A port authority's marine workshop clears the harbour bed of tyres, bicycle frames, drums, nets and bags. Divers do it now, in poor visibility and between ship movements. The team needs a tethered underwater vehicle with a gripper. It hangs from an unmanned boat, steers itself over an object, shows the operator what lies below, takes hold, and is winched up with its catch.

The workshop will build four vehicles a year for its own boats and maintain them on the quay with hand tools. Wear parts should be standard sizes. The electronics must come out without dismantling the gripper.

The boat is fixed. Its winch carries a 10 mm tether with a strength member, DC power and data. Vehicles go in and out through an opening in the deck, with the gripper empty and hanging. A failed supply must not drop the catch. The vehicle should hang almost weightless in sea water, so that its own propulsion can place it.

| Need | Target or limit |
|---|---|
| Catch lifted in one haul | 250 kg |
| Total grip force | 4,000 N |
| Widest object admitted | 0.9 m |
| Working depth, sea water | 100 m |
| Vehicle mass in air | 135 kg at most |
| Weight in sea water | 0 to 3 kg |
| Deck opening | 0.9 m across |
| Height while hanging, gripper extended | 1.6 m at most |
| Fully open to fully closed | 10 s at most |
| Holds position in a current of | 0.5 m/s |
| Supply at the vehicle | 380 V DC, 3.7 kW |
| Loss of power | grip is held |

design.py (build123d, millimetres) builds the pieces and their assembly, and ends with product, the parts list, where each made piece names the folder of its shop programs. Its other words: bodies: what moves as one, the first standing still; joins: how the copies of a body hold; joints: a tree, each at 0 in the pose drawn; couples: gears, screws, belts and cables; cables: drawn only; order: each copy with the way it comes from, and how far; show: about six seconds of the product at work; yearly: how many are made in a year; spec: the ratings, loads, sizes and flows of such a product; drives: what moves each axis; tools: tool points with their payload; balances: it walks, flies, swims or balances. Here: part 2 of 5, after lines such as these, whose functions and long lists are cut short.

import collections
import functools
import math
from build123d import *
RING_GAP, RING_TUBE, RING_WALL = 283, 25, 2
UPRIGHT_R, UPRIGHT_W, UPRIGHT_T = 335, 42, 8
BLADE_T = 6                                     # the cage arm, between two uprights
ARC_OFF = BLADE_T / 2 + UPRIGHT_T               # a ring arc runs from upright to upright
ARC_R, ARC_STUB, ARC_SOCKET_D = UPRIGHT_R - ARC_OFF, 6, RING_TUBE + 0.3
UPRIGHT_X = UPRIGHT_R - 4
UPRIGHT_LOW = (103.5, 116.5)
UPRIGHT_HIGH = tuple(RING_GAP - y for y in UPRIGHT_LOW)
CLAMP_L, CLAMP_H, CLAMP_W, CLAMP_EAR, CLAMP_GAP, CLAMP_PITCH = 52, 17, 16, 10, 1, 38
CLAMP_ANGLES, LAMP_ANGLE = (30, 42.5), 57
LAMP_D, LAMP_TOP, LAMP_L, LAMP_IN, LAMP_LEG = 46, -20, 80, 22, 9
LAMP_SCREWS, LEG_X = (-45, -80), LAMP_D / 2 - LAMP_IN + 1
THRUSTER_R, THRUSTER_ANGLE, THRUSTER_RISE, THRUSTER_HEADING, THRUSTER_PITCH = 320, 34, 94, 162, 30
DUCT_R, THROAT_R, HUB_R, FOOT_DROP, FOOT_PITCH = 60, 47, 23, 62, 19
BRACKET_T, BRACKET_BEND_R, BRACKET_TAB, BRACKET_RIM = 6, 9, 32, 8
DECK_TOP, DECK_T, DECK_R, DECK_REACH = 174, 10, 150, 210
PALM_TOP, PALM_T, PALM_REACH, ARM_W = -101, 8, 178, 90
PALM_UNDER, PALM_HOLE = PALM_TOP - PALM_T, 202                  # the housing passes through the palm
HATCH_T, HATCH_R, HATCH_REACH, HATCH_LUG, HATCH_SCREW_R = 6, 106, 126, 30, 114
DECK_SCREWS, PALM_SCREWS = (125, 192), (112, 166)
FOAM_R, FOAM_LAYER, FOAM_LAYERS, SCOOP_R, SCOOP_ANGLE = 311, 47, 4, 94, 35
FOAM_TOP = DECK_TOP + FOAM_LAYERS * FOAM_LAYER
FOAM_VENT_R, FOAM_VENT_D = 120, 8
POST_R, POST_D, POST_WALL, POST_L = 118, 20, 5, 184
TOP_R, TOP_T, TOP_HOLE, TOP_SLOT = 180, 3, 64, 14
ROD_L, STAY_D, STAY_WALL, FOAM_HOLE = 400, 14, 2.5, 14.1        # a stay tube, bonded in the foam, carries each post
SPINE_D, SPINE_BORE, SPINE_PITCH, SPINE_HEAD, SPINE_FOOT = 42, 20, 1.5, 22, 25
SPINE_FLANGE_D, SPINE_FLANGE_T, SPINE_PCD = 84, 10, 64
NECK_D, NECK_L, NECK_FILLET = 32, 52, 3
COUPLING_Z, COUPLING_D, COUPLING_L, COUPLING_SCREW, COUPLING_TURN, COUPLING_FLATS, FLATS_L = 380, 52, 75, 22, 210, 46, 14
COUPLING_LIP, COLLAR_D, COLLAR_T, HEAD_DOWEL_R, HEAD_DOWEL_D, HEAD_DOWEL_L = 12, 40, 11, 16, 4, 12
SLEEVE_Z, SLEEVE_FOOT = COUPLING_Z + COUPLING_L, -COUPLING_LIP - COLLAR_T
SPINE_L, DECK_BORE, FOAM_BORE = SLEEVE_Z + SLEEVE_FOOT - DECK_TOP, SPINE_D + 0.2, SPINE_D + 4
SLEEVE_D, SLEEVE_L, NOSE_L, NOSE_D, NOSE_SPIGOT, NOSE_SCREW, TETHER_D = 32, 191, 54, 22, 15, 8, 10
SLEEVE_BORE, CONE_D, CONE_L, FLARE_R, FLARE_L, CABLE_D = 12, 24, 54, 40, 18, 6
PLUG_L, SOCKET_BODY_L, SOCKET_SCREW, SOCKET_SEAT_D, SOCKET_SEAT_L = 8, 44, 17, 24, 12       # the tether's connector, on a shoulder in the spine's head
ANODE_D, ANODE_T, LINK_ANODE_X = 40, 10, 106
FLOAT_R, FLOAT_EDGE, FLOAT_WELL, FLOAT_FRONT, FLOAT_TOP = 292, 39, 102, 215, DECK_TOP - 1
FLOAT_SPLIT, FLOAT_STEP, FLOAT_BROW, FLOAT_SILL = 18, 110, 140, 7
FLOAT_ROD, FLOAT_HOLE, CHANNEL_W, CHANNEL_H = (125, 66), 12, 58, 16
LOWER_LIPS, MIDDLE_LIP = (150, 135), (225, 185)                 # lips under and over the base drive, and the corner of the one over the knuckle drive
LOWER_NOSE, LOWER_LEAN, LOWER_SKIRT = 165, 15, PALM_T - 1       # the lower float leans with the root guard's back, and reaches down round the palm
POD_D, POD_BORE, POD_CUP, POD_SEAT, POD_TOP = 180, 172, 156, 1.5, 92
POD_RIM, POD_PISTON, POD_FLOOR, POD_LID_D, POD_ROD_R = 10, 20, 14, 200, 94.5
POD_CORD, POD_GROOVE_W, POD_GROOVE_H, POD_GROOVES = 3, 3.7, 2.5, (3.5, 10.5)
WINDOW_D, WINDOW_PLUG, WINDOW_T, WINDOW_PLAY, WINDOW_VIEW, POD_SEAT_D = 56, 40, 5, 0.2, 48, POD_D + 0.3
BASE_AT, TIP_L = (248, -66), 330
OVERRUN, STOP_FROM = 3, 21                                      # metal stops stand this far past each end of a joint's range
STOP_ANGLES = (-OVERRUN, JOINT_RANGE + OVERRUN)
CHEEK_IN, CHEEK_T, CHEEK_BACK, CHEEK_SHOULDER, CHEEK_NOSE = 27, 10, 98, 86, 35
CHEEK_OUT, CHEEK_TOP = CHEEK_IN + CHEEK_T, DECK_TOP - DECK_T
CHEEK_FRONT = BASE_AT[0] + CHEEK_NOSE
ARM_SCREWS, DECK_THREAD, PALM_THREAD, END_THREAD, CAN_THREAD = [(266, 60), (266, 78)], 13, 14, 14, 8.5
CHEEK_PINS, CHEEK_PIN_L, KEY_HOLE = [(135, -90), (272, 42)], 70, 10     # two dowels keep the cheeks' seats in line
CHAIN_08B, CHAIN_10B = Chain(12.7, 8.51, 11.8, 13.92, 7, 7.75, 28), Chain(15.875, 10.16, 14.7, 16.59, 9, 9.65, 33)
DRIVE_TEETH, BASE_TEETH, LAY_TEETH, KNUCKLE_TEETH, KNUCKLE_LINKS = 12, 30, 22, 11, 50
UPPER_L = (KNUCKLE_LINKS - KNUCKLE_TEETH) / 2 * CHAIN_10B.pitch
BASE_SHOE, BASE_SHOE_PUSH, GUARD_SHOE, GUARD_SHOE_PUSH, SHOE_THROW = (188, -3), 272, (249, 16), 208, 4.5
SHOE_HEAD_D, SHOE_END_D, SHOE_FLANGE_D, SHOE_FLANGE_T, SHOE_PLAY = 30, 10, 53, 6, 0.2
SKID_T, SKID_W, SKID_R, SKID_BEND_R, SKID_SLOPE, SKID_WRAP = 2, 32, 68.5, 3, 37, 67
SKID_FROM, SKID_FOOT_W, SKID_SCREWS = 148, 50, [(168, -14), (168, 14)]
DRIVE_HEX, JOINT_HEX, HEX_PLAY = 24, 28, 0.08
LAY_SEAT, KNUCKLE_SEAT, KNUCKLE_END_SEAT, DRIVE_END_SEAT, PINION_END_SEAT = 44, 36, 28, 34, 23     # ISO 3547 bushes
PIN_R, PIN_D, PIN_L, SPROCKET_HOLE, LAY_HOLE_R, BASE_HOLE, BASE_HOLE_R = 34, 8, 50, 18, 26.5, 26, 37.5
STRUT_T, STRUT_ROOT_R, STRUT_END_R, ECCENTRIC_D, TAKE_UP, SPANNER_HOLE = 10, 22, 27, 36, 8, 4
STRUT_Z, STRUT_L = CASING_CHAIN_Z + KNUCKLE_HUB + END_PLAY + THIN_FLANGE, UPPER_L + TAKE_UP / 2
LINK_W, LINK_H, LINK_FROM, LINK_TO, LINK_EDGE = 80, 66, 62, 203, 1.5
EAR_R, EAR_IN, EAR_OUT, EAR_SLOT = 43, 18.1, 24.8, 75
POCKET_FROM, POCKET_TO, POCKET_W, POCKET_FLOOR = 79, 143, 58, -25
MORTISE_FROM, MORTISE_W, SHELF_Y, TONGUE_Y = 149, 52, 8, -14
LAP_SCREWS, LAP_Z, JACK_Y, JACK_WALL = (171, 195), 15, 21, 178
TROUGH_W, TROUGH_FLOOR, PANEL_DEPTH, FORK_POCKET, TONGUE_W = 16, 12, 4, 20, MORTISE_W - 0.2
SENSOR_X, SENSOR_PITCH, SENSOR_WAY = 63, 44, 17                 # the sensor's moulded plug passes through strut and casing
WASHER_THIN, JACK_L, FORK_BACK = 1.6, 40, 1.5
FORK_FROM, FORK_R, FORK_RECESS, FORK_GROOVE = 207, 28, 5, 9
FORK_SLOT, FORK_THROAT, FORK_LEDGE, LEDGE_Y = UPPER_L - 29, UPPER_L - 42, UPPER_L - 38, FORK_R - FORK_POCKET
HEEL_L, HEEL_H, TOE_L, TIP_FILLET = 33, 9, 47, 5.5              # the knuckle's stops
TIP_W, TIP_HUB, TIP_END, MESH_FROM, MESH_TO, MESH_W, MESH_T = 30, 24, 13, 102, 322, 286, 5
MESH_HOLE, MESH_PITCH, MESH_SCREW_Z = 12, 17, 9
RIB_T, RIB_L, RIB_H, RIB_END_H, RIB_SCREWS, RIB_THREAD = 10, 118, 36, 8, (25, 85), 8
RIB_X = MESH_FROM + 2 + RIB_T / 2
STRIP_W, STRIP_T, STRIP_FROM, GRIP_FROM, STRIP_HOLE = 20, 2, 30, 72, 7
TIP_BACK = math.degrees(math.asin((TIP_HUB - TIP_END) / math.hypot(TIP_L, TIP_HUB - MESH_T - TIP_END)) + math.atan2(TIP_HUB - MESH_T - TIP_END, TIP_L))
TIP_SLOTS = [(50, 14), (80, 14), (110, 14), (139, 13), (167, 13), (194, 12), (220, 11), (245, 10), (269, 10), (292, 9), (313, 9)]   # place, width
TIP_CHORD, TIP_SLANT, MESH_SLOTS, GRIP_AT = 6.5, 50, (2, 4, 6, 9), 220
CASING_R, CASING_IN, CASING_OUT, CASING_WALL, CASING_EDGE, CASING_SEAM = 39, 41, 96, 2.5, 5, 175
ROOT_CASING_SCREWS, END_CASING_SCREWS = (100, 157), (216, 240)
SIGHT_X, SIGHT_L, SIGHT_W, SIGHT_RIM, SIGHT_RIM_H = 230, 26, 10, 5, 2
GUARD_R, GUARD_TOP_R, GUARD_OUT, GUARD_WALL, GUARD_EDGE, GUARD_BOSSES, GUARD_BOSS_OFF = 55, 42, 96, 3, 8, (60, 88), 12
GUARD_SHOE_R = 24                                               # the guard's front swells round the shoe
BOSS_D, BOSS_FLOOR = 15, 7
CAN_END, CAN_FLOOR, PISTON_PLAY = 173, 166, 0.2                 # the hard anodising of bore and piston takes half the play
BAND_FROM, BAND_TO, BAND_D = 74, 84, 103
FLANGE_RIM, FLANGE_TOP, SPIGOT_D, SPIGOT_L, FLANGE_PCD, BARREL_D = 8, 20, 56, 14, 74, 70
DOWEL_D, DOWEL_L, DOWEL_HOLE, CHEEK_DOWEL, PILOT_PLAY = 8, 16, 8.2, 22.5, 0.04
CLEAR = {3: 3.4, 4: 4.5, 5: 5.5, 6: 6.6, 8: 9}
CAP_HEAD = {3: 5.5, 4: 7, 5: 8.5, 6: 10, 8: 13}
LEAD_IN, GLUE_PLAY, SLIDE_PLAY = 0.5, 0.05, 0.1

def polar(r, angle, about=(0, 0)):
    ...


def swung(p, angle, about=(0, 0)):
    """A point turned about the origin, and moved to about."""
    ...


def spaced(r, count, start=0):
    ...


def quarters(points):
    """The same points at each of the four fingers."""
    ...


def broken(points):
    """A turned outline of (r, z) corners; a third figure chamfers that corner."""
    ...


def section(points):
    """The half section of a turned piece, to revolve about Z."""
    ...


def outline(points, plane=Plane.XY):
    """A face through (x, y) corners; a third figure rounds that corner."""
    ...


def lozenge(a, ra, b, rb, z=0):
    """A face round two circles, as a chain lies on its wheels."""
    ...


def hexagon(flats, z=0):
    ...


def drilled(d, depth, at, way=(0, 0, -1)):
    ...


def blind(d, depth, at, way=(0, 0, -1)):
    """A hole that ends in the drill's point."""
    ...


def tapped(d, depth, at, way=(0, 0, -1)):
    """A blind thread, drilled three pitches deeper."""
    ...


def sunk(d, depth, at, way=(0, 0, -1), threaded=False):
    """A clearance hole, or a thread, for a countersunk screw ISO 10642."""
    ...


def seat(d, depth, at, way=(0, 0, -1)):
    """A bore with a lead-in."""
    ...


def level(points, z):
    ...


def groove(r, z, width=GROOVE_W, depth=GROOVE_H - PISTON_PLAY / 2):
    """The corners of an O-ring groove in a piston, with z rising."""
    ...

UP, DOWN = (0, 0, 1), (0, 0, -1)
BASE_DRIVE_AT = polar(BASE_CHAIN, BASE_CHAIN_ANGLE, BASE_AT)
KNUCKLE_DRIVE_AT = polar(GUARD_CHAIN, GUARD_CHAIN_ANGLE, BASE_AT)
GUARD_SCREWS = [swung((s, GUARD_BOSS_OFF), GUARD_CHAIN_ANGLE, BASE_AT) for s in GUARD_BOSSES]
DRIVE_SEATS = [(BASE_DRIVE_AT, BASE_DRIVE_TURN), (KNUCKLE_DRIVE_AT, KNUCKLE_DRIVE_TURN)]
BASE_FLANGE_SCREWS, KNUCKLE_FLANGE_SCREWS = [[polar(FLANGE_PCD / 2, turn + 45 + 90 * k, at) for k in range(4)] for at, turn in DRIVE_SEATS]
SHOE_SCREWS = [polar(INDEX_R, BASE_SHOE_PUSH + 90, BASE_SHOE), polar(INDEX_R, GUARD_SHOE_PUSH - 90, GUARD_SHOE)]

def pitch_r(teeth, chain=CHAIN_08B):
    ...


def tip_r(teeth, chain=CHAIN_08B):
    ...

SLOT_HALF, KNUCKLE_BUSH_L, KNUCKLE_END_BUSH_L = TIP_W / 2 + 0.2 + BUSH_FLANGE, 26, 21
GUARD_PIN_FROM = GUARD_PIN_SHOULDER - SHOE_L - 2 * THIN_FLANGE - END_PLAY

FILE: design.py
# The chain guard is drawn from the palm's underside: x outward, z up.
SKID_CENTRE, SKID_START, SKID_OUTER = (BASE_AT[0], BASE_AT[1] - PALM_UNDER), 270 - SKID_SLOPE, SKID_BEND_R + SKID_T
SKID_TANGENT = polar(SKID_R, SKID_START, SKID_CENTRE)
SKID_BEND_X = SKID_TANGENT[0] + SKID_TANGENT[1] / math.tan(math.radians(SKID_SLOPE)) - SKID_OUTER * math.tan(math.radians(SKID_SLOPE / 2))
SKID_BEND_END = polar(SKID_OUTER, 90 - SKID_SLOPE, (SKID_BEND_X, -SKID_OUTER))


def skid_foot(end):
    """The foot, and the flat tongue as far as the end."""
    side = [(SKID_FROM, SKID_FOOT_W / 2, 4), (PALM_REACH + 2, SKID_FOOT_W / 2, 3), (SKID_BEND_X - 3, SKID_W / 2, 3), (end, SKID_W / 2)]
    with BuildSketch(Plane.XY.offset(-SKID_T), mode=Mode.PRIVATE) as foot:
        add(outline([*side, *[(x, -y, *r) for x, y, *r in side[::-1]]]))
        with Locations(SKID_SCREWS):
            Circle(CLEAR[5] / 2, mode=Mode.SUBTRACT)
    return foot.sketch


def make_base_chain_guard():
    """Keeps nets and fingers off the run that travels inward; the link's ears straddle its tongue."""
    bend = (SKID_BEND_X, -SKID_OUTER)
    with BuildPart() as part:
        extrude(skid_foot(SKID_BEND_X), amount=SKID_T)
        with BuildSketch(Plane.XZ):
            with BuildLine():
                for r, wrap_r in ((SKID_OUTER, SKID_R), (SKID_BEND_R, SKID_R + SKID_T)):
                    ThreePointArc(*[polar(r, 90 - share * SKID_SLOPE, bend) for share in (0, 0.5, 1)])
                    Line(polar(r, 90 - SKID_SLOPE, bend), polar(wrap_r, SKID_START, SKID_CENTRE))
                    ThreePointArc(*[polar(wrap_r, SKID_START + share * SKID_WRAP, SKID_CENTRE) for share in (0, 0.5, 1)])
                Line((SKID_BEND_X, 0), (SKID_BEND_X, -SKID_T))
                Line(*[polar(r, SKID_START + SKID_WRAP, SKID_CENTRE) for r in (SKID_R, SKID_R + SKID_T)])
            make_face()
        extrude(amount=SKID_W / 2, both=True)
    return part.part


BOSS_HOLE = BOSS_D + 5
SENSOR_SCREWS = [(SENSOR_X + s * SENSOR_PITCH / 2, 0) for s in (-1, 1)]
STRUT_SCREW = (STRUT_L + STRUT_END_R, 0, STRUT_T / 2)


def boss_slot(thickness):
    """The end casing's bosses slide in it as the fork is jacked out."""
    extrude(lozenge((END_CASING_SCREWS[0], 0), BOSS_HOLE / 2 + 1, (END_CASING_SCREWS[1] + TAKE_UP, 0), BOSS_HOLE / 2 + 1), amount=thickness, dir=UP, mode=Mode.SUBTRACT)


def make_chain_strut():
    """Only the knuckle's chain loads it, so the sensor on it reads the knuckle's torque in every pose. The casings' bosses pass through it."""
    with BuildPart() as part:
        extrude(lozenge((0, 0), STRUT_ROOT_R, (STRUT_L, 0), STRUT_END_R), amount=STRUT_T, dir=UP)
        seat(PINION_END_SEAT, STRUT_T + 1, [(0, 0, 0)], UP)
        seat(ECCENTRIC_D, STRUT_T + 1, [(STRUT_L, 0, 0)], UP)
        drilled(BOSS_HOLE, STRUT_T + 1, [(x, 0, STRUT_T) for x in ROOT_CASING_SCREWS])
        boss_slot(STRUT_T)
        drilled(SENSOR_WAY, STRUT_T + 1, [(SENSOR_X, 0, STRUT_T)])
        drilled(4, STRUT_T + 1, level(SENSOR_SCREWS, STRUT_T))
        drilled(5, STRUT_END_R - ECCENTRIC_D / 2 + 1, [STRUT_SCREW], (-1, 0, 0))
    return part.part


ECCENTRIC_R = (ECCENTRIC_D - SLIDE_PLAY) / 2
ECCENTRIC_SECTION = [(0, 0), (ECCENTRIC_R, 0, LEAD_IN), (ECCENTRIC_R, STRUT_T, LEAD_IN), (0, STRUT_T)]


def make_strut_eccentric():
    """Turned with a pin spanner until the strut is home, and locked by a set screw."""
    with BuildPart() as part:
        revolve(section(ECCENTRIC_SECTION), Axis.Z)
        seat(PINION_END_SEAT, STRUT_T + 1, [(-TAKE_UP / 2, 0, 0)], UP)
        drilled(SPANNER_HOLE, STRUT_T + 1, level([polar(ECCENTRIC_D / 2 - 5, s * 30) for s in (-1, 1)], STRUT_T))
    return part.part


# ================================================================ Finger
def cheek_plate():
    """What both cheeks share: outline, two lugs that stop the link's back face, the dowels, and the screws of deck, palm and cage arm."""
    top = [swung((LINK_FROM, y), -STOP_ANGLES[0], BASE_AT) for y in (STOP_FROM, LINK_H / 2)]
    low = [swung((LINK_FROM, -y), -STOP_ANGLES[1], BASE_AT) for y in (LINK_H / 2, STOP_FROM)]
    extrude(outline([(CHEEK_BACK, PALM_TOP), (low[0][0] - 3, PALM_TOP, 6.5), *low, (low[1][0] + 12, PALM_TOP, 6.5), (CHEEK_FRONT, PALM_TOP, CHEEK_NOSE),
                     (CHEEK_FRONT, top[0][1] - 10, 6.5), *top, (CHEEK_FRONT, top[1][1] + 6, 6.5), (CHEEK_FRONT, CHEEK_SHOULDER + 4, 10), (DECK_REACH - 4, CHEEK_TOP), (CHEEK_BACK, CHEEK_TOP)]), amount=CHEEK_T)
    seat(DOWEL_D, CHEEK_T + 1, level(CHEEK_PINS, CHEEK_T))
    extrude(outline([(CHEEK_BACK + 13, 28, 9), (CHEEK_BACK + 43, 28, 9), (CHEEK_BACK + 43, 85, 30), (CHEEK_BACK + 80, 117, 30), (CHEEK_BACK + 140, 117, 7), (CHEEK_BACK + 112, 140, 12), (CHEEK_BACK + 13, 140, 9)]),
            amount=CHEEK_T, mode=Mode.SUBTRACT)
    drilled(CLEAR[6], CHEEK_T + 1, level(ARM_SCREWS, CHEEK_T))
    tapped(6, DECK_THREAD, [(x, CHEEK_TOP, CHEEK_T / 2) for x in DECK_SCREWS], (0, -1, 0))
    tapped(6, PALM_THREAD, [(x, PALM_TOP, CHEEK_T / 2) for x in PALM_SCREWS], (0, 1, 0))


def make_drive_cheek():
    with BuildPart() as part:
        cheek_plate()
        seat(LAY_SEAT, CHEEK_T + 1, level([BASE_AT], CHEEK_T))
        seat(SPIGOT_D, CHEEK_T + 1, level([BASE_DRIVE_AT, KNUCKLE_DRIVE_AT], CHEEK_T))
        drilled(CLEAR[8], CHEEK_T + 1, level([*BASE_FLANGE_SCREWS, *KNUCKLE_FLANGE_SCREWS], CHEEK_T))
        drilled(DOWEL_HOLE, CHEEK_T + 1, level([polar(FLANGE_PCD / 2, CHEEK_DOWEL + turn, at) for at, turn in DRIVE_SEATS], CHEEK_T))
        drilled(SHOE_END_D, CHEEK_T + 1, level([BASE_SHOE, GUARD_SHOE], CHEEK_T))
    return part.part


def make_outer_cheek():
    with BuildPart() as part:
        cheek_plate()
        seat(LAY_SEAT, CHEEK_T + 1, level([BASE_AT], 0), UP)
        seat(DRIVE_END_SEAT, CHEEK_T + 1, level([KNUCKLE_DRIVE_AT], CHEEK_T))
        seat(PINION_END_SEAT, CHEEK_T + 1, level([BASE_DRIVE_AT], CHEEK_T))
        drilled(5, CHEEK_T + 1, level(GUARD_SCREWS, CHEEK_T))
        seat(SHOE_HEAD_D, CHEEK_T + 1, level([BASE_SHOE, GUARD_SHOE], CHEEK_T))
        sunk(5, CHEEK_T + 1, level(SHOE_SCREWS, 0), UP, threaded=True)
        # A key reaches the drives' flange screws through these holes and windows
        drilled(KEY_HOLE, CHEEK_T + 1, level([*BASE_FLANGE_SCREWS, *KNUCKLE_FLANGE_SCREWS], CHEEK_T))
        for a, ra, b, rb in (((178, -66), 11, (198, -64), 14), ((118, -66), 10, (119, 4), 12)):
            extrude(lozenge(a, ra, b, rb), amount=CHEEK_T, mode=Mode.SUBTRACT)
    return part.part


ARM_BLOCK = (ARM_SCREWS[0][0] - 13, ARM_SCREWS[0][0] + 13, ARM_SCREWS[0][1] - 9, ARM_SCREWS[1][1] + 9)


def make_cage_arm():
    """Spaces the cheeks, and reaches up between two uprights."""
    x0, x1, y0, y1 = ARM_BLOCK
    inner, outer = UPRIGHT_R - UPRIGHT_W / 2, UPRIGHT_R + UPRIGHT_W / 2
    with BuildPart() as part:
        extrude(outline([(x0, y0, 4), (x1, y0, 4), (x1, y1, 4), (x0, y1, 4)]), amount=CHEEK_IN, both=True)
        extrude(outline([(x0, y0, 4), (x1, y0, 4), (inner + 8, UPRIGHT_LOW[0] - 12, 10), (outer - 14, UPRIGHT_LOW[0] - 12, 3), (outer - 14, UPRIGHT_HIGH[1] - 14, 9), (outer, UPRIGHT_HIGH[1] - 14, 3),
                         (outer, UPRIGHT_HIGH[0] + 8, 3), (inner + 1, UPRIGHT_HIGH[0] + 8, 3), (inner + 1, UPRIGHT_LOW[1] + 18, 12), (x0 + 14, y1, 9), (x0, y1, 4)]), amount=BLADE_T / 2, both=True)
        drilled(CLEAR[5], BLADE_T + 1, level([(UPRIGHT_X, y) for y in (*UPRIGHT_LOW, *UPRIGHT_HIGH)], BLADE_T / 2))
        tapped(6, 12, level(ARM_SCREWS, CHEEK_IN))
        tapped(6, 12, level(ARM_SCREWS, -CHEEK_IN), UP)
    return part.part


def from_top(y):
    """A sketch plane on a link at height y, looking down: (x, z) as (x, -y)."""
    return Plane((0, y, 0), x_dir=(1, 0, 0), z_dir=(0, 1, 0))


def slab(x0, x1, w0, w1, r, y):
    """A pocket's face on a link, between x0 and x1, from z = -w1 to -w0."""
    return outline([(x0, w0, r), (x1, w0, r), (x1, w1, r), (x0, w1, r)], from_top(y))


def make_upper_link():
    half, top = LINK_W / 2, LINK_H / 2
    with BuildPart() as part:
        extrude(outline([(LINK_FROM, -top), (LINK_TO - 15, -top, 3), (LINK_TO - 15, TONGUE_Y + 6, 7), (LINK_TO, TONGUE_Y + 6, 3), (LINK_TO, top), (LINK_FROM, top)]), amount=half, both=True)
        chamfer(part.edges().group_by(Axis.Z)[0] + part.edges().group_by(Axis.Z)[-1], LINK_EDGE)
        tangent = math.degrees(math.atan2(top, LINK_FROM) + math.acos(EAR_R / math.hypot(top, LINK_FROM)))
        with BuildSketch():
            with BuildLine():
                Polyline(polar(EAR_R, -tangent), (LINK_FROM, -top), (LINK_FROM, top), polar(EAR_R, tangent))
                ThreePointArc(polar(EAR_R, tangent), (-EAR_R, 0), polar(EAR_R, -tangent))
            make_face()
        extrude(amount=EAR_OUT, both=True)
        extrude(slab(-EAR_R - 10, EAR_SLOT, -EAR_IN, EAR_IN, 8.5, 0), amount=EAR_R + 1, both=True, mode=Mode.SUBTRACT)
        seat(LAY_SEAT, EAR_OUT, [(0, 0, EAR_OUT)])
        seat(LAY_SEAT, EAR_OUT, [(0, 0, -EAR_OUT)], UP)
        seat(PIN_D, 2 * EAR_OUT + 1, level(spaced(PIN_R, 4, 45), EAR_OUT))
        # Open pocket, the jack screw's trough, and the mortise for the fork.
        extrude(slab(POCKET_FROM, POCKET_TO, -POCKET_W / 2, POCKET_W / 2, 11, POCKET_FLOOR), amount=LINK_H, mode=Mode.SUBTRACT)
        extrude(slab(POCKET_TO - 10, JACK_WALL, -TROUGH_W / 2, TROUGH_W / 2, 4.5, TROUGH_FLOOR), amount=LINK_H, mode=Mode.SUBTRACT)
        extrude(slab(MORTISE_FROM, LINK_TO + 20, -MORTISE_W / 2, MORTISE_W / 2, 8.5, SHELF_Y), amount=-LINK_H, mode=Mode.SUBTRACT)
        # Side panels with a slanted rib between them.
        for panel in ([(LINK_FROM + 7, -top + 6, 5), (LINK_FROM + 92, -top + 6, 4.5), (LINK_FROM + 48, top - 6, 5), (LINK_FROM + 7, top - 6, 5)],
                      [(LINK_FROM + 100, -top + 6, 5), (LINK_TO - 21, -top + 6, 5), (LINK_TO - 21, top - 6, 5), (LINK_FROM + 56, top - 6, 4.5)]):
            extrude(outline(panel, Plane.XY.offset(-half)), amount=PANEL_DEPTH, mode=Mode.SUBTRACT)
        drilled(8, LINK_TO - JACK_WALL + 2, [(LINK_TO, JACK_Y, 0)], (-1, 0, 0))
        drilled(CLEAR[8], POCKET_FROM - EAR_SLOT + 2, [(EAR_SLOT, JACK_Y, 0)], (1, 0, 0))      # for the key
        tapped(8, 15, [(x, SHELF_Y, z) for x in LAP_SCREWS for z in (-LAP_Z, LAP_Z)], (0, 1, 0))
        drilled(6, POCKET_FLOOR + top + 1, [(LINK_ANODE_X, POCKET_FLOOR, 0)], (0, -1, 0))
        drilled(5, 18, [(x, 0, half) for x in ROOT_CASING_SCREWS])
    return part.part


def make_link_fork():
    """Slides in the upper link to tension the knuckle's chain. The tip link's heel stops on its ledge, and the toe under its throat."""
    half, end = LINK_W / 2, UPPER_L + FORK_R
    with BuildPart() as part:
        extrude(outline([(FORK_FROM, TONGUE_Y), (FORK_FROM + 28, TONGUE_Y, 7), (FORK_FROM + 28, -FORK_R, 6), (end, -FORK_R, FORK_R), (end, FORK_R, FORK_R), (FORK_FROM, FORK_R)]), amount=half, both=True)
        chamfer(part.edges().group_by(Axis.Z)[0] + part.edges().group_by(Axis.Z)[-1], LINK_EDGE)
        tongue = TONGUE_W / 2
        extrude(outline([(MORTISE_FROM + 4, -tongue, 9), (FORK_FROM, -tongue), (FORK_FROM, tongue), (MORTISE_FROM + 4, tongue, 9)], from_top(TONGUE_Y)), amount=SHELF_Y - TONGUE_Y)
        extrude(slab(FORK_SLOT, end + 10, -SLOT_HALF, SLOT_HALF, 6.5, 0), amount=LINK_H, both=True, mode=Mode.SUBTRACT)
        extrude(slab(FORK_THROAT, end + 10, -SLOT_HALF, SLOT_HALF, 6.5, 0), amount=-LINK_H, mode=Mode.SUBTRACT)
        extrude(slab(FORK_LEDGE, end + 10, -SLOT_HALF, SLOT_HALF, 6.5, LEDGE_Y), amount=LINK_H, mode=Mode.SUBTRACT)
        for x0, x1, w0, w1, r in ((FORK_FROM + 8, FORK_THROAT + 6, 21, 32, 4.5), (FORK_FROM + 8, FORK_THROAT + 6, -32, -21, 4.5), (FORK_FROM + 8, FORK_FROM + 34, -10, 10, 6), (FORK_FROM + 40, FORK_LEDGE - 4, -14, 14, 4.5)):
            extrude(slab(x0, x1, w0, w1, r, LEDGE_Y), amount=LINK_H, mode=Mode.SUBTRACT)
        for a, ra, b, rb in (((FORK_FROM + 20, 7), 14, (UPPER_L, 0), 19), ((FORK_FROM + 38, -20), FORK_GROOVE / 2, (UPPER_L - 40, -20), FORK_GROOVE / 2)):
            extrude(lozenge(a, ra, b, rb, -half), amount=FORK_RECESS, dir=UP, mode=Mode.SUBTRACT)
        with BuildSketch(from_top(0)):
            with Locations([(x + (FORK_BACK - TAKE_UP) / 2, z) for x in LAP_SCREWS for z in (-LAP_Z, LAP_Z)]):
                SlotCenterToCenter(TAKE_UP + FORK_BACK, CLEAR[8])
        extrude(amount=-TONGUE_Y, both=True, mode=Mode.SUBTRACT)
        drilled(KNUCKLE_SEAT, half, [(UPPER_L, 0, half)])
        drilled(KNUCKLE_END_SEAT, half, [(UPPER_L, 0, -half)], UP)
        tapped(5, 12, [(x, 0, half) for x in END_CASING_SCREWS])
    return part.part


def tip_slot(x, width):
    """The two centres of a slanted slot, between the tip link's chords."""
    low = MESH_T - TIP_HUB + TIP_CHORD + width / 2
    high = max(TIP_HUB - x * math.tan(math.radians(TIP_BACK)) - TIP_CHORD - width / 2, low + 1)
    lean = (high - low) / math.tan(math.radians(TIP_SLANT)) / 2
    return (x + lean, low), (x - lean, high)


MESH_SCREWS = [(tip_slot(*TIP_SLOTS[k])[0][0], s * MESH_SCREW_Z) for k in MESH_SLOTS for s in (-1, 1)]
WING_SCREWS = [(RIB_X, s * (TIP_W / 2 + x)) for s in (-1, 1) for x in RIB_SCREWS]


def make_tip_link():
    face = MESH_T - TIP_HUB
    end = (TIP_L, face + TIP_END)
    heel = [swung(p, STOP_ANGLES[0]) for p in (polar(TIP_HUB, 105), (3 - HEEL_L, LEDGE_Y + HEEL_H), (-HEEL_L, LEDGE_Y), (-math.sqrt(TIP_HUB ** 2 - LEDGE_Y ** 2), LEDGE_Y))]
    toe = swung((-TOE_L, -FORK_R), STOP_ANGLES[1])
    toe_root, toe_end = (toe[0] - (toe[1] + TIP_HUB) / math.tan(math.radians(STOP_ANGLES[1])), -TIP_HUB), (GRIP_FROM - 4, -TIP_HUB)
    with BuildPart() as part:
        with BuildSketch() as side:
            with BuildLine():
                Polyline((0, -TIP_HUB), toe_root, toe, (toe[0] + 6, toe[1]), toe_end, (MESH_FROM - 20, -TIP_HUB), (MESH_FROM - 2, face), (TIP_L, face))
                ThreePointArc((TIP_L, face), polar(TIP_END, 0, end), polar(TIP_END, 90 - TIP_BACK, end))
                Line(polar(TIP_END, 90 - TIP_BACK, end), polar(TIP_HUB, 90 - TIP_BACK))
                ThreePointArc(polar(TIP_HUB, 90 - TIP_BACK), (0, TIP_HUB), heel[0])
                Polyline(*heel)
                ThreePointArc(heel[-1], (-TIP_HUB, 0), (0, -TIP_HUB))
            make_face()
            fillet([side.vertices().sort_by_distance(p)[0] for p in (toe_root, toe_end, heel[-1], heel[1])], TIP_FILLET)
        extrude(amount=TIP_W / 2, both=True)
        for x, width in TIP_SLOTS:
            low, high = tip_slot(x, width)
            extrude(lozenge(low, width / 2, high, width / 2), amount=TIP_W, both=True, mode=Mode.SUBTRACT)
        seat(JOINT_HEX, TIP_W + 1, [(0, 0, TIP_W / 2)])
        extrude(hexagon(JOINT_HEX), amount=TIP_W, both=True, mode=Mode.SUBTRACT)
        drilled(5, TIP_CHORD + 4, [(x, face, z) for x, z in MESH_SCREWS], (0, 1, 0))
    return part.part


def mesh_rows():
    """Each row of holes: its place along the finger, and the places across it."""
    rows, step, web = [], MESH_PITCH * math.sqrt(3) / 2, MESH_PITCH - MESH_HOLE
    taper = (MESH_W - TIP_W) / 2 / (MESH_TO - MESH_FROM)
    for k in range(12):
        x = RIB_X + RIB_T / 2 + MESH_HOLE / 2 + web + k * step
        room = MESH_W / 2 - (x - MESH_FROM) * taper - (MESH_HOLE / 2 + web) * math.hypot(1, taper)
        first = (TIP_W + MESH_HOLE) / 2 + web + (k % 2) * MESH_PITCH / 2
        rows.append((x, [first + j * MESH_PITCH for j in range(10) if first + j * MESH_PITCH <= room]))
    return rows


def make_finger_mesh():
    with BuildPart() as part:
        with BuildSketch():
            add(outline([(MESH_FROM, -MESH_W / 2, 2), (MESH_TO, -TIP_W / 2, 2), (MESH_TO, TIP_W / 2, 2), (MESH_FROM, MESH_W / 2, 2)]))
            with Locations([(x, s * y) for x, across in mesh_rows() for y in across for s in (-1, 1)]):
                Circle(MESH_HOLE / 2, mode=Mode.SUBTRACT)
        extrude(amount=MESH_T)
        sunk(5, MESH_T + 1, level([*MESH_SCREWS, *WING_SCREWS], MESH_T))
    return part.part


def make_mesh_rib():
    """Backs a wing's wide edge, and bears on the side of the tip link."""
    with BuildPart() as part:
        extrude(outline([(0, 0), (RIB_L, 0), (RIB_L, RIB_END_H, 4), (8, RIB_H, 10), (0, RIB_H)]), amount=RIB_T)
        tapped(5, RIB_THREAD, [(x, 0, RIB_T / 2) for x in RIB_SCREWS], (0, 1, 0))
    return part.part


def strip(start):
    extrude(outline([(start, -STRIP_W / 2, 2), (TIP_L - 2, -STRIP_W / 2, 2), (TIP_L - 2, STRIP_W / 2, 2), (start, STRIP_W / 2, 2)]), amount=STRIP_T)


def make_back_strip():
    with BuildPart() as part:
        strip(STRIP_FROM)
    return part.part


def make_grip_strip():
    """Its notches leave the mesh's screws free for the key."""
    with BuildPart() as part:
        strip(GRIP_FROM)
        drilled(STRIP_HOLE, STRIP_T + 1, level(MESH_SCREWS, STRIP_T))
    return part.part


def screw_bosses(at, foot, face):
    """Hollow bosses of a printed cover, from its outer face down to what it is screwed to."""
    way = math.copysign(1, face - foot)
    add([Solid.make_cylinder(BOSS_D / 2, abs(face - foot) - 1, Plane((*p, foot), z_dir=(0, 0, way))) for p in at])
    drilled(CLEAR[5], abs(face - foot) + 1, level(at, face), (0, 0, -way))
    drilled(CAP_HEAD[5] + 1.5, abs(face - foot) - BOSS_FLOOR, level(at, face), (0, 0, -way))


def casing(x0, x1, screws):
    """The length x0 to x1 of the pan that covers the knuckle's chain."""
    with BuildPart() as part:
        extrude(lozenge((0, 0), CASING_R, (UPPER_L, 0), CASING_R, CASING_IN), amount=CASING_OUT - CASING_IN, dir=UP)
        chamfer(part.edges().group_by(Axis.Z)[-1], CASING_EDGE - 2)
        extrude(lozenge((0, 0), CASING_R - CASING_WALL, (UPPER_L, 0), CASING_R - CASING_WALL, CASING_IN), amount=CASING_OUT - CASING_IN - CASING_WALL, dir=UP, mode=Mode.SUBTRACT)
        extrude(outline([(x0, -50), (x1, -50), (x1, 50), (x0, 50)]), amount=100, mode=Mode.INTERSECT)
        screw_bosses([(x, 0) for x in screws], LINK_W / 2, CASING_OUT)
    return part.part


def make_root_casing():
    with BuildPart() as part:
        add(casing(-50, CASING_SEAM - 0.5, ROOT_CASING_SCREWS))
        drilled(SENSOR_WAY, CASING_WALL + 1, [(SENSOR_X, 0, CASING_OUT)])
    return part.part


def make_end_casing():
    middle = (CASING_IN + CASING_OUT) / 2
    with BuildPart() as part:
        add(casing(CASING_SEAM + 0.5, UPPER_L + 50, END_CASING_SCREWS))
        drilled(16, CASING_WALL + 1, [(UPPER_L, 0, CASING_OUT)])
        # Two drain slots in the round end, and on top a hole with a raised rim, to feel the chain's slack.
        for angle in (22, -14):
            with BuildSketch(Plane((*polar(CASING_R + 1, angle, (UPPER_L, 0)), middle), x_dir=UP, z_dir=(*polar(-1, angle), 0))):
                RectangleRounded(34, 14, 5)
            extrude(amount=CASING_WALL + 3, mode=Mode.SUBTRACT)
        top = Plane((SIGHT_X, CASING_R, middle + 4), x_dir=(1, 0, 0), z_dir=(0, 1, 0))
        with BuildSketch(top):
            SlotOverall(SIGHT_L + 2 * SIGHT_RIM, SIGHT_W + 2 * SIGHT_RIM)
        extrude(amount=SIGHT_RIM_H)
        chamfer(part.edges().group_by(Axis.Y)[-1], SIGHT_RIM_H - 0.5)
        with BuildSketch(top):
            SlotOverall(SIGHT_L, SIGHT_W)
        extrude(amount=CASING_WALL + 1, both=True, mode=Mode.SUBTRACT)
    return part.part

def make_root_guard():
    """Covers the chain from the knuckle's drive to the lay shaft; z counts from the cheek."""
    depth, rounds = GUARD_OUT - CHEEK_OUT, [(BASE_AT, GUARD_R), (GUARD_SHOE, GUARD_SHOE_R), (KNUCKLE_DRIVE_AT, GUARD_TOP_R)]
    with BuildPart() as part:
        extrude(loop(rounds, 0, 0), amount=depth, dir=DOWN)
        fillet(part.edges().group_by(Axis.Z)[0], GUARD_EDGE)
        with BuildPart(mode=Mode.SUBTRACT) as room:
            extrude(loop(rounds, -GUARD_WALL, 0), amount=depth - GUARD_WALL, dir=DOWN)
            fillet(room.edges().group_by(Axis.Z)[0], GUARD_EDGE - GUARD_WALL)
        with BuildSketch(Plane.XY.offset(GUARD_PIN_FROM + CHEEK_OUT - 0.5)):        # a pad keeps the shoe on its pin
            with Locations(GUARD_SHOE):
                Circle(SHOE_HEAD_D / 2)
        extrude(amount=GUARD_PIN_FROM + GUARD_OUT - 1.5, dir=DOWN)
        screw_bosses(GUARD_SCREWS, 0, -depth)
        drilled(6, GUARD_WALL + 2, [(BASE_AT[0], BASE_AT[1] - GUARD_R, -depth / 2)], (0, 1, 0))     # drain
    return part.part


# ================================================================ Cage
def make_upright():
    """Two make a pair, one upside down, so that each screw finds a thread."""
    with BuildPart() as part:
        with BuildSketch():
            with Locations((0, RING_GAP / 2)):
                SlotCenterToCenter(RING_GAP, UPRIGHT_W, rotation=90)
        extrude(amount=UPRIGHT_T)
        seat(ARC_SOCKET_D, ARC_STUB, [(0, 0, 0), (0, RING_GAP, 0)], UP)      # blind, so that the welds seal the arcs and they float
        drilled(CLEAR[5], UPRIGHT_T + 1, [(UPRIGHT_X - UPRIGHT_R, y, UPRIGHT_T) for y in UPRIGHT_LOW])
        drilled(5, UPRIGHT_T + 1, [(UPRIGHT_X - UPRIGHT_R, y, UPRIGHT_T) for y in UPRIGHT_HIGH])
    return part.part


def make_ring_arc():
    with BuildPart() as part:
        with BuildLine() as path:
            Line((ARC_R, -ARC_STUB), (ARC_R, 0))
            CenterArc((0, 0), ARC_R, 0, 90)
            Line((0, ARC_R), (-ARC_STUB, ARC_R))
        with BuildSketch(Plane((ARC_R, -ARC_STUB, 0), z_dir=(0, 1, 0))):
            Circle(RING_TUBE / 2)
            Circle(RING_TUBE / 2 - RING_WALL, mode=Mode.SUBTRACT)
        sweep(path=path.line)
    return part.part


CLAMP_SCREWS = (-CLAMP_PITCH / 2, CLAMP_PITCH / 2)


def clamp_half(points):
    """Half a tube clamp: x across the ring, z along it."""
    extrude(outline(points), amount=CLAMP_W / 2, both=True)
    drilled(RING_TUBE + 0.05, CLAMP_W + 1, [(0, 0, CLAMP_W / 2)])


def make_clamp_saddle():
    end, split = CLAMP_L / 2, CLAMP_GAP / 2
    with BuildPart() as part:
        clamp_half([(-end, split, 1), (end, split, 1), (end, CLAMP_H, 2), (-end, CLAMP_H, 2)])
        drilled(CLEAR[5], CLAMP_H + 1, [(x, CLAMP_H, 0) for x in CLAMP_SCREWS], (0, -1, 0))
    return part.part


def make_clamp_cap():
    end, split = CLAMP_L / 2, CLAMP_GAP / 2
    with BuildPart() as part:
        clamp_half([(-end, -split, 1), (-end, -CLAMP_EAR, 3), (-14, -CLAMP_EAR, 4.5), (-8, -CLAMP_H, 8), (8, -CLAMP_H, 8), (14, -CLAMP_EAR, 4.5), (end, -CLAMP_EAR, 3), (end, -split, 1)])
        drilled(5, CLAMP_H, [(x, -split, 0) for x in CLAMP_SCREWS], (0, -1, 0))
    return part.part


def make_lamp_holder():
    end, split, foot = CLAMP_L / 2, CLAMP_GAP / 2, LAMP_TOP - LAMP_L + 4
    with BuildPart() as part:
        clamp_half([(-end, -split, 1), (-end, -CLAMP_H, 3), (LEG_X, -CLAMP_H, 4.5), (LEG_X, foot, 2), (LEG_X + LAMP_LEG, foot, 2), (LEG_X + LAMP_LEG, -CLAMP_H, 4.5), (end, -CLAMP_H, 3), (end, -split, 1)])
        drilled(5, CLAMP_H + 1, [(x, -split, 0) for x in CLAMP_SCREWS], (0, -1, 0))
        drilled(CLEAR[4], LAMP_LEG + 1, [(LEG_X + LAMP_LEG, y, 0) for y in LAMP_SCREWS], (-1, 0, 0))
    return part.part


# The bracket's x runs along the thruster's heading, from under its middle; z rises from the clamps.
STATION = Pos(*polar(THRUSTER_R, THRUSTER_ANGLE)) * Rot(0, 0, THRUSTER_HEADING)
CLAMP_HOLES = [tuple((STATION.inverse() * Pos(*polar(ARC_R + x, a, (ARC_OFF, ARC_OFF)))).position)[:2] for a in CLAMP_ANGLES for x in CLAMP_SCREWS]
TILT = math.radians(THRUSTER_PITCH)
FOOT_RISE = THRUSTER_RISE - FOOT_DROP * math.cos(TILT) - CLAMP_H - BRACKET_T
FOOT_RUN = FOOT_RISE / math.sin(TILT) - BRACKET_BEND_R * math.tan(TILT / 2)         # from the end of the bend to the middle of the foot
BEND_X = FOOT_DROP * math.sin(TILT) - FOOT_RISE / math.tan(TILT) - BRACKET_BEND_R * math.tan(TILT / 2)


def bracket_base():
    """The corners of the flat part, round the four clamp screws, with a relief beside the tab."""
    (ax, ay), (bx, by), (cx, cy), (dx, dy) = CLAMP_HOLES
    rim, tab = BRACKET_RIM, BRACKET_TAB / 2
    return [(BEND_X, tab), (BEND_X, -tab), (BEND_X - BRACKET_T, -tab, 1.4), (BEND_X - BRACKET_T, -tab - 3, 1.4), (cx + rim + 4, -tab - 3, 3), (cx + rim + 4, cy - 4, 6), (dx + 4, dy - rim - 4, 8),
            (bx - rim - 2, by - 4, 8), (bx - rim - 2, by + 6, 6), (ax - 6, ay + rim + 1, 8), (BEND_X - BRACKET_T, ay + rim + 1, 3), (BEND_X - BRACKET_T, tab)]


FOOT_HOLES = spaced(FOOT_PITCH / math.sqrt(2), 4, 45)


def bracket_tab(start=0):
    tab = BRACKET_TAB / 2
    return [(start, -tab), (FOOT_RUN + tab, -tab, 4), (FOOT_RUN + tab, tab, 4), (start, tab)]


TAB_FACE = Plane((BEND_X + BRACKET_BEND_R * math.sin(TILT), 0, BRACKET_T + BRACKET_BEND_R * (1 - math.cos(TILT))), x_dir=(math.cos(TILT), 0, math.sin(TILT)), z_dir=(-math.sin(TILT), 0, math.cos(TILT)))
TAB_HOLES = [TAB_FACE.from_local_coords((FOOT_RUN + x, y, 0)) for x, y in FOOT_HOLES]


def make_upper_bracket():
    tab, centre = BRACKET_TAB / 2, (BEND_X, 0, BRACKET_T + BRACKET_BEND_R)
    with BuildPart() as part:
        extrude(outline(bracket_base()), amount=BRACKET_T)
        revolve(Face(Wire.make_polygon([(BEND_X, y, z) for y, z in ((-tab, 0), (tab, 0), (tab, BRACKET_T), (-tab, BRACKET_T))])), Axis(centre, (0, -1, 0)), THRUSTER_PITCH)
        extrude(outline(bracket_tab(), TAB_FACE), amount=-BRACKET_T)
        drilled(CLEAR[5], BRACKET_T + 1, level(CLAMP_HOLES, BRACKET_T))
        drilled(CLEAR[3], BRACKET_T + 1, TAB_HOLES, -TAB_FACE.z_dir)
    return part.part


def make_lower_bracket():
    with BuildPart() as part:
        add(mirror(make_upper_bracket(), Plane.XY, mode=Mode.PRIVATE))
    return part.part


# ================================================================ Frame, foam and tether head
def cross_plate(reach, thickness):
    """A disc with an arm over each pair of cheeks."""
    with BuildSketch() as sketch:
        Circle(DECK_R)
        RectangleRounded(2 * reach, ARM_W, 10)
        RectangleRounded(ARM_W, 2 * reach, 10)
        fillet([v for v in sketch.vertices() if abs(math.hypot(v.X, v.Y) - DECK_R) < 0.01 and min(abs(v.X), abs(v.Y)) > 1], 10)
    return sketch.sketch


def cheek_screws(along):
    return quarters([(x, s * (CHEEK_IN + CHEEK_T / 2)) for x in along for s in (-1, 1)])


SPINE_SCREWS, SPINE_EARTH = spaced(SPINE_PCD / 2, 4, 45), (SPINE_PCD / 2, 0)


def make_deck():
    """Hangs on the spine, and carries the cheeks and the foam.."""
    with BuildPart() as part:
        extrude(cross_plate(DECK_REACH, DECK_T), amount=DECK_T)
        for k in range(4):
            turn = Plane.XY.rotated((0, 0, 90 * k))
            extrude(outline([(46, 46, 9), (112, 46, 9), (100, 90, 20), (46, 126, 9)], turn), amount=DECK_T, mode=Mode.SUBTRACT)
            extrude(outline([(POST_R + 20, -18, 9), (DECK_REACH - 12, -18, 9), (DECK_REACH - 12, 18, 9), (POST_R + 20, 18, 9)], turn), amount=DECK_T, mode=Mode.SUBTRACT)
        seat(DECK_BORE, DECK_T + 1, [(0, 0, DECK_T)])
        sunk(6, DECK_T + 1, level(cheek_screws(DECK_SCREWS), DECK_T))
        sunk(8, DECK_T + 1, level(SPINE_SCREWS, DECK_T))
        drilled(8, DECK_T + 1, level(spaced(POST_R, 4), DECK_T))
        drilled(6, DECK_T + 1, level(quarters([FLOAT_ROD]), DECK_T))
    return part.part


HATCH_SCREWS, POD_RODS = spaced(HATCH_SCREW_R, 4, 45), spaced(POD_ROD_R, 4, 45)


def make_palm():
    """Ties the cheeks together below, and closes the gap between each pair.."""
    with BuildPart() as part:
        extrude(cross_plate(PALM_REACH, PALM_T), amount=PALM_T)
        drilled(PALM_HOLE, PALM_T + 1, [(0, 0, PALM_T)])
        sunk(6, PALM_T + 1, level(cheek_screws(PALM_SCREWS), 0), UP)
        drilled(6, PALM_T + 1, level(HATCH_SCREWS, PALM_T))
        drilled(5, PALM_T + 1, level(quarters(SKID_SCREWS), PALM_T))
        drilled(CLEAR[6], PALM_T + 1, level(quarters([FLOAT_ROD]), PALM_T))
    return part.part


def make_hatch():
    """Carries the electronics housing, and lowers it through the palm when its four screws are out.."""
    with BuildPart() as part:
        with BuildSketch() as sketch:
            Circle(HATCH_R)
            for turn in (45, -45):
                RectangleRounded(2 * HATCH_REACH, HATCH_LUG, 8, rotation=turn)
            fillet([v for v in sketch.vertices() if abs(math.hypot(v.X, v.Y) - HATCH_R) < 0.01 and min(abs(v.X), abs(v.Y)) > 1], 8)
        extrude(amount=HATCH_T)
        seat(POD_SEAT_D, POD_SEAT, [(0, 0, HATCH_T)])
        drilled(WINDOW_VIEW, HATCH_T + 1, [(0, 0, HATCH_T)])
        for k in range(4):
            extrude(outline([(34, -20, 9), (72, -50, 9), (72, 50, 9), (34, 20, 9)], Plane.XY.rotated((0, 0, 90 * k))), amount=HATCH_T, mode=Mode.SUBTRACT)
        sunk(6, HATCH_T + 1, level(HATCH_SCREWS, 0), UP)
        drilled(CLEAR[5], HATCH_T + 1, level(POD_RODS, HATCH_T))
    return part.part


FOAM_VENTS = spaced(FOAM_VENT_R, 4, SCOOP_ANGLE)


def make_foam_layer():
    with BuildPart() as part:
        with BuildSketch():
            Circle(FOAM_R)
            with Locations(spaced(THRUSTER_R, 4, SCOOP_ANGLE)):
                Circle(SCOOP_R, mode=Mode.SUBTRACT)
            Circle(FOAM_BORE / 2, mode=Mode.SUBTRACT)
            with Locations(spaced(POST_R, 4)):
                Circle(FOAM_HOLE / 2, mode=Mode.SUBTRACT)
            with Locations(FOAM_VENTS):
                Circle(FOAM_VENT_D / 2, mode=Mode.SUBTRACT)
        extrude(amount=FOAM_LAYER)
    return part.part


def float_holes(height):
    """The well for the housing, and the hole for the float's rod."""
    drilled(2 * FLOAT_WELL, height + 1, [(0, 0, height)])
    drilled(FLOAT_HOLE, height + 1, level([FLOAT_ROD], height))


def make_upper_float():
    """Fills the corner between two fingers under the foam."""
    height, under_deck = FLOAT_TOP - FLOAT_STEP, CHEEK_TOP - FLOAT_STEP
    with BuildPart() as part:
        for z0, z1, edge, front in ((FLOAT_STEP, FLOAT_BROW, FLOAT_EDGE, FLOAT_FRONT), (FLOAT_BROW, CHEEK_TOP, FLOAT_EDGE, FLOAT_R), (CHEEK_TOP, FLOAT_TOP, ARM_W / 2 + 3, FLOAT_R)):
            with BuildSketch(Plane.XY.offset(z0 - FLOAT_STEP)):
                Circle(FLOAT_R)
                with Locations((edge, edge)):
                    Rectangle(FLOAT_R, front - edge, align=Align.MIN, mode=Mode.INTERSECT)
            extrude(amount=z1 - z0)
        drilled(2 * DECK_R + 6, height - under_deck, [(0, 0, height)])
        with BuildSketch(Plane.XY.offset(under_deck - CHANNEL_H)):
            Rectangle(3 * FLOAT_R, CHANNEL_W, rotation=45)
        extrude(amount=height, mode=Mode.SUBTRACT)
        float_holes(height)
    return part.part


CAN_ROOM_R, GUARD_ROOM_R, GUARD_ROOM = BAND_D / 2 + 1, GUARD_TOP_R + 2, GUARD_OUT + 2
LOWER_AXIS, MIDDLE_AXIS = (BASE_DRIVE_AT[0], BASE_DRIVE_AT[1] - PALM_TOP), (KNUCKLE_DRIVE_AT[0], KNUCKLE_DRIVE_AT[1] - FLOAT_SPLIT)       # the drives, from each float's sole


def make_middle_float():
    """Lies over the base drive, and arches over the root guard and the knuckle drive.."""
    edge, front, height, (out, up) = FLOAT_EDGE, FLOAT_R - 18, FLOAT_STEP - FLOAT_SPLIT, MIDDLE_AXIS
    with BuildPart() as part:
        extrude(outline([(edge, edge), (front, edge), (front, GUARD_ROOM), MIDDLE_LIP, (edge, MIDDLE_LIP[1])]), amount=height)
        for r, plane, way, depth in ((GUARD_ROOM_R, Plane.XZ, (0, 1, 0), GUARD_ROOM), (CAN_ROOM_R, Plane.YZ, (1, 0, 0), FLOAT_R)):
            extrude(outline([(out - r, 0), (FLOAT_R, 0), (FLOAT_R, up + r), (out - r, up + r, r)], plane), amount=depth, dir=way, mode=Mode.SUBTRACT)
        float_holes(height)
    return part.part


def make_lower_float():
    """Stands on the palm behind a root guard."""
    edge, height, (under, over), up = FLOAT_EDGE, FLOAT_SPLIT - PALM_TOP, LOWER_LIPS, LOWER_AXIS[1]
    with BuildPart() as part:
        extrude(outline([(edge, -LOWER_SKIRT), (under, -LOWER_SKIRT), (under, up), (over, up), (over, height), (edge, height)], Plane.YZ.offset(edge)), amount=FLOAT_R)
        split(bisect_by=Plane((LOWER_NOSE, 0, height), z_dir=Vector(1, 0, 0).rotate(Axis.Y, -LOWER_LEAN)), keep=Keep.BOTTOM)
        drilled(2 * CAN_ROOM_R, FLOAT_R, [(0, *LOWER_AXIS)], (1, 0, 0))
        with BuildSketch():
            Circle(DECK_R + 3)
            for turn in (0, 90):
                Rectangle(2 * FLOAT_R, ARM_W + 6, rotation=turn)
        extrude(amount=-LOWER_SKIRT, mode=Mode.SUBTRACT)
        float_holes(height)
    return part.part


FLOAT_SHAFT_HOLE, FLOAT_RECESS_D, FLOAT_RECESS, FLOAT_KEY_HOLES = 44, 102, 9, [p for p in KNUCKLE_FLANGE_SCREWS if p[1] > GUARD_SHOE[1] + KEY_HOLE]


def make_cheek_float():
    """Fills the room between two cheeks above the chain, and comes away with the outer cheek.."""
    (x0, x1, y0, y1), front, thick = ARM_BLOCK, CHEEK_FRONT - 1, 2 * CHEEK_IN - 1
    low, high = [(x - SHOE_FLANGE_D / 2 - 4, y + SHOE_FLANGE_D / 2 + 2) for x, y in (BASE_SHOE, GUARD_SHOE)]      # it steps over the shoes' pins
    with BuildPart() as part:
        extrude(outline([(FLOAT_WELL, FLOAT_SILL), (low[0], FLOAT_SILL, 3), (low[0] + 10, low[1], 9), (high[0], low[1], 3), (high[0] + 10, high[1], 9), (x0 - 3, high[1], 3),
                         (x0 - 3, y1 + 3, 9), (x0 + 11, y1 + 3, 9), (front, y1 + 21, 5), (front, FLOAT_TOP, 5),
                         (DECK_REACH + 5, FLOAT_TOP), (DECK_REACH + 5, CHEEK_TOP - 1, 9), (FLOAT_WELL, CHEEK_TOP - 1)]), amount=thick)
        drilled(FLOAT_SHAFT_HOLE, thick + 1, level([KNUCKLE_DRIVE_AT], thick))
        drilled(KEY_HOLE, thick + 1, level(FLOAT_KEY_HOLES, thick))
        drilled(FLOAT_RECESS_D, FLOAT_RECESS, level([KNUCKLE_DRIVE_AT], thick))
    return part.part


CASING_FLOAT_H = math.floor(STRUT_Z - LINK_W / 2)


def make_casing_float():
    """Lies between the two runs of the knuckle's chain, round the casings' bosses.."""
    x0, x1, half = ROOT_CASING_SCREWS[0] + BOSS_HOLE / 2, UPPER_L - tip_r(KNUCKLE_TEETH, CHAIN_10B) - 5, pitch_r(KNUCKLE_TEETH, CHAIN_10B) - CHAIN_10B.plate_h / 2 - 4
    with BuildPart() as part:
        extrude(outline([(x0, -half, 5), (x1, -half, 5), (x1, half, 5), (x0, half, 5)]), amount=CASING_FLOAT_H)
        drilled(BOSS_HOLE, CASING_FLOAT_H + 1, [(ROOT_CASING_SCREWS[1], 0, CASING_FLOAT_H)])
        boss_slot(CASING_FLOAT_H)
    return part.part


def tube(d, wall, length):
    with BuildPart() as part:
        with BuildSketch():
            Circle(d / 2)
            Circle(d / 2 - wall, mode=Mode.SUBTRACT)
        extrude(amount=length)
    return part.part


def make_post():
    return tube(POST_D, POST_WALL, POST_L)


def make_foam_stay():
    return tube(STAY_D, STAY_WALL, FOAM_TOP - DECK_TOP)


def make_top_plate():
    with BuildPart() as part:
        with BuildSketch():
            add(outline([(*p, 3) for p in spaced(TOP_R, 8, 22.5)]))
            Circle(TOP_HOLE / 2, mode=Mode.SUBTRACT)
            with Locations(polar(TOP_R / 2, 45)):
                Rectangle(TOP_R, TOP_SLOT, rotation=45, mode=Mode.SUBTRACT)
            with Locations(spaced(POST_R, 4)):
                Circle(CLEAR[8] / 2, mode=Mode.SUBTRACT)
        extrude(amount=TOP_T)
    return part.part


NECK_TO = SPINE_L - SPINE_HEAD
NECK_FROM, SOCKET_SCREW_AT, NOSE_SCREW_AT = NECK_TO - NECK_L, (SPINE_D / 2, 0, SPINE_L - SOCKET_SCREW), (SLEEVE_D / 2, 0, SLEEVE_L - NOSE_SCREW)
SPINE_SECTION = [(SPINE_BORE / 2, -SPINE_FOOT, 1.5), (SPINE_D / 2, -SPINE_FOOT, LEAD_IN), (SPINE_D / 2, SPINE_L, 1.2),
                 (SOCKET_SEAT_D / 2, SPINE_L, LEAD_IN), (SOCKET_SEAT_D / 2, SPINE_L - SOCKET_SEAT_L), (SPINE_BORE / 2, SPINE_L - SOCKET_SEAT_L, LEAD_IN)]
SPINE_FLANGE_SECTION = [(SPINE_D / 2 + 0.05, 0, LEAD_IN), (SPINE_FLANGE_D / 2, 0, 1), (SPINE_FLANGE_D / 2, SPINE_FLANGE_T, 1), (SPINE_D / 2 + 0.05, SPINE_FLANGE_T, LEAD_IN)]
LIP_Z, COUPLING_CORE_R, COUPLING_THREAD = COUPLING_L - COUPLING_LIP, (SPINE_D - SPINE_PITCH) / 2, COUPLING_L + SLEEVE_FOOT + 2
COUPLING_SECTION = [(COUPLING_CORE_R, 0), (COUPLING_D / 2, 0, 3), (COUPLING_D / 2, COUPLING_L, 2), (SLEEVE_D / 2 + 0.1, COUPLING_L, LEAD_IN), (SLEEVE_D / 2 + 0.1, LIP_Z, 1), (COUPLING_CORE_R, LIP_Z)]
NOSE_SEAT_R, NOSE_SEAT_Z, CONE_TO, POTTING_FROM = 10, SLEEVE_L - NOSE_SPIGOT - 1, SLEEVE_FOOT + CONE_L, SLEEVE_FOOT + 0.5
SLEEVE_SECTION = [(CONE_D / 2, SLEEVE_FOOT), (COLLAR_D / 2, SLEEVE_FOOT, LEAD_IN), (COLLAR_D / 2, -COUPLING_LIP, LEAD_IN), (SLEEVE_D / 2, -COUPLING_LIP), (SLEEVE_D / 2, SLEEVE_L, LEAD_IN),
                  (NOSE_SEAT_R, SLEEVE_L, LEAD_IN), (NOSE_SEAT_R, NOSE_SEAT_Z), (SLEEVE_BORE / 2, NOSE_SEAT_Z), (SLEEVE_BORE / 2, CONE_TO)]
POTTING_SECTION = [(0, POTTING_FROM), (CONE_D / 2 - 2 * GLUE_PLAY, POTTING_FROM), ((SLEEVE_BORE - GLUE_PLAY) / 2, CONE_TO), ((SLEEVE_BORE - GLUE_PLAY) / 2, NOSE_SEAT_Z),
                   (TETHER_D / 2, NOSE_SEAT_Z), (TETHER_D / 2, CONE_TO), (0, CONE_TO)]
NOSE_BORE_R = TETHER_D / 2 + 0.25
NOSE_MOUTH_R = NOSE_BORE_R + FLARE_R - math.sqrt(FLARE_R ** 2 - FLARE_L ** 2)
NOSE_SECTION = [(NOSE_BORE_R, -NOSE_SPIGOT), (NOSE_SEAT_R - GLUE_PLAY, -NOSE_SPIGOT, 1), (NOSE_SEAT_R - GLUE_PLAY, 0), (SLEEVE_D / 2, 0, LEAD_IN), (SLEEVE_D / 2, NOSE_L / 2), (NOSE_D / 2, NOSE_L),
                (NOSE_MOUTH_R, NOSE_L), (NOSE_BORE_R, NOSE_L - FLARE_L)]


def make_spine():
    """The mast that the robot hangs by. The coupling screws on its head, and is locked by a screw in its neck."""
    with BuildPart() as part:
        revolve(section(SPINE_SECTION), Axis.Z)
        revolve(outline([(NECK_D / 2, NECK_FROM, NECK_FILLET), (SPINE_D, NECK_FROM), (SPINE_D, NECK_TO), (NECK_D / 2, NECK_TO, NECK_FILLET)], Plane.XZ), Axis.Z, mode=Mode.SUBTRACT)
        drilled(5, (SPINE_D - SPINE_BORE) / 2 + 1, [SOCKET_SCREW_AT], (-1, 0, 0))
        blind(HEAD_DOWEL_D, HEAD_DOWEL_L / 2 + 1, [(-HEAD_DOWEL_R, 0, SPINE_L)])
    return part.part


def make_spine_flange():
    """Fillet welded from below to the spine's foot."""
    with BuildPart() as part:
        revolve(section(SPINE_FLANGE_SECTION), Axis.Z)
        drilled(8, SPINE_FLANGE_T + 1, level(SPINE_SCREWS, SPINE_FLANGE_T))
        drilled(4, SPINE_FLANGE_T + 1, level([SPINE_EARTH], SPINE_FLANGE_T))
    return part.part


def make_tether_coupling():
    """A union nut: it draws the sleeve's collar on to the spine, and the tether doesn't turn."""
    with BuildPart() as part:
        revolve(section(COUPLING_SECTION), Axis.Z)
        drilled(SPINE_D, COUPLING_THREAD, [(0, 0, 0)], UP)
        drilled(8, 8, [(COUPLING_D / 2, 0, COUPLING_SCREW)], (-1, 0, 0))
        with Locations([(0, s * (COUPLING_FLATS + FLATS_L) / 2, COUPLING_L - FLATS_L / 2) for s in (-1, 1)]):
            Box(COUPLING_D, FLATS_L, FLATS_L, mode=Mode.SUBTRACT)
    return part.part


def make_tether_sleeve():
    """The tether's strength member is broomed and potted in its cone, which wedges the plug tighter as the pull grows."""
    with BuildPart() as part:
        revolve(section(SLEEVE_SECTION), Axis.Z)
        drilled(5, SLEEVE_D / 2 - NOSE_SEAT_R + 1, [NOSE_SCREW_AT], (-1, 0, 0))
        blind(HEAD_DOWEL_D + 0.2, HEAD_DOWEL_L / 2 + 1, [(-HEAD_DOWEL_R, 0, SLEEVE_FOOT)], UP)
    return part.part


def make_sleeve_nose():
    """The tether bends over the round of its flared mouth."""
    with BuildPart() as part:
        with BuildSketch(Plane.XZ):
            with BuildLine():
                corners = broken(NOSE_SECTION)
                Polyline(corners[-1], *corners[:-1])
                RadiusArc(corners[-1], corners[-2], FLARE_R)
            make_face()
        revolve(axis=Axis.Z)
    return part.part


# ================================================================ Electronics housing
POD_PISTON_R = (POD_BORE - PISTON_PLAY) / 2
POD_PLUG = [(POD_PISTON_R, POD_RIM), *[p for z in POD_GROOVES for p in groove(POD_PISTON_R, POD_RIM + z, POD_GROOVE_W, POD_GROOVE_H - PISTON_PLAY / 2)],
            (POD_PISTON_R, POD_RIM + POD_PISTON, 1.5), (POD_CUP / 2, POD_RIM + POD_PISTON, 1)]
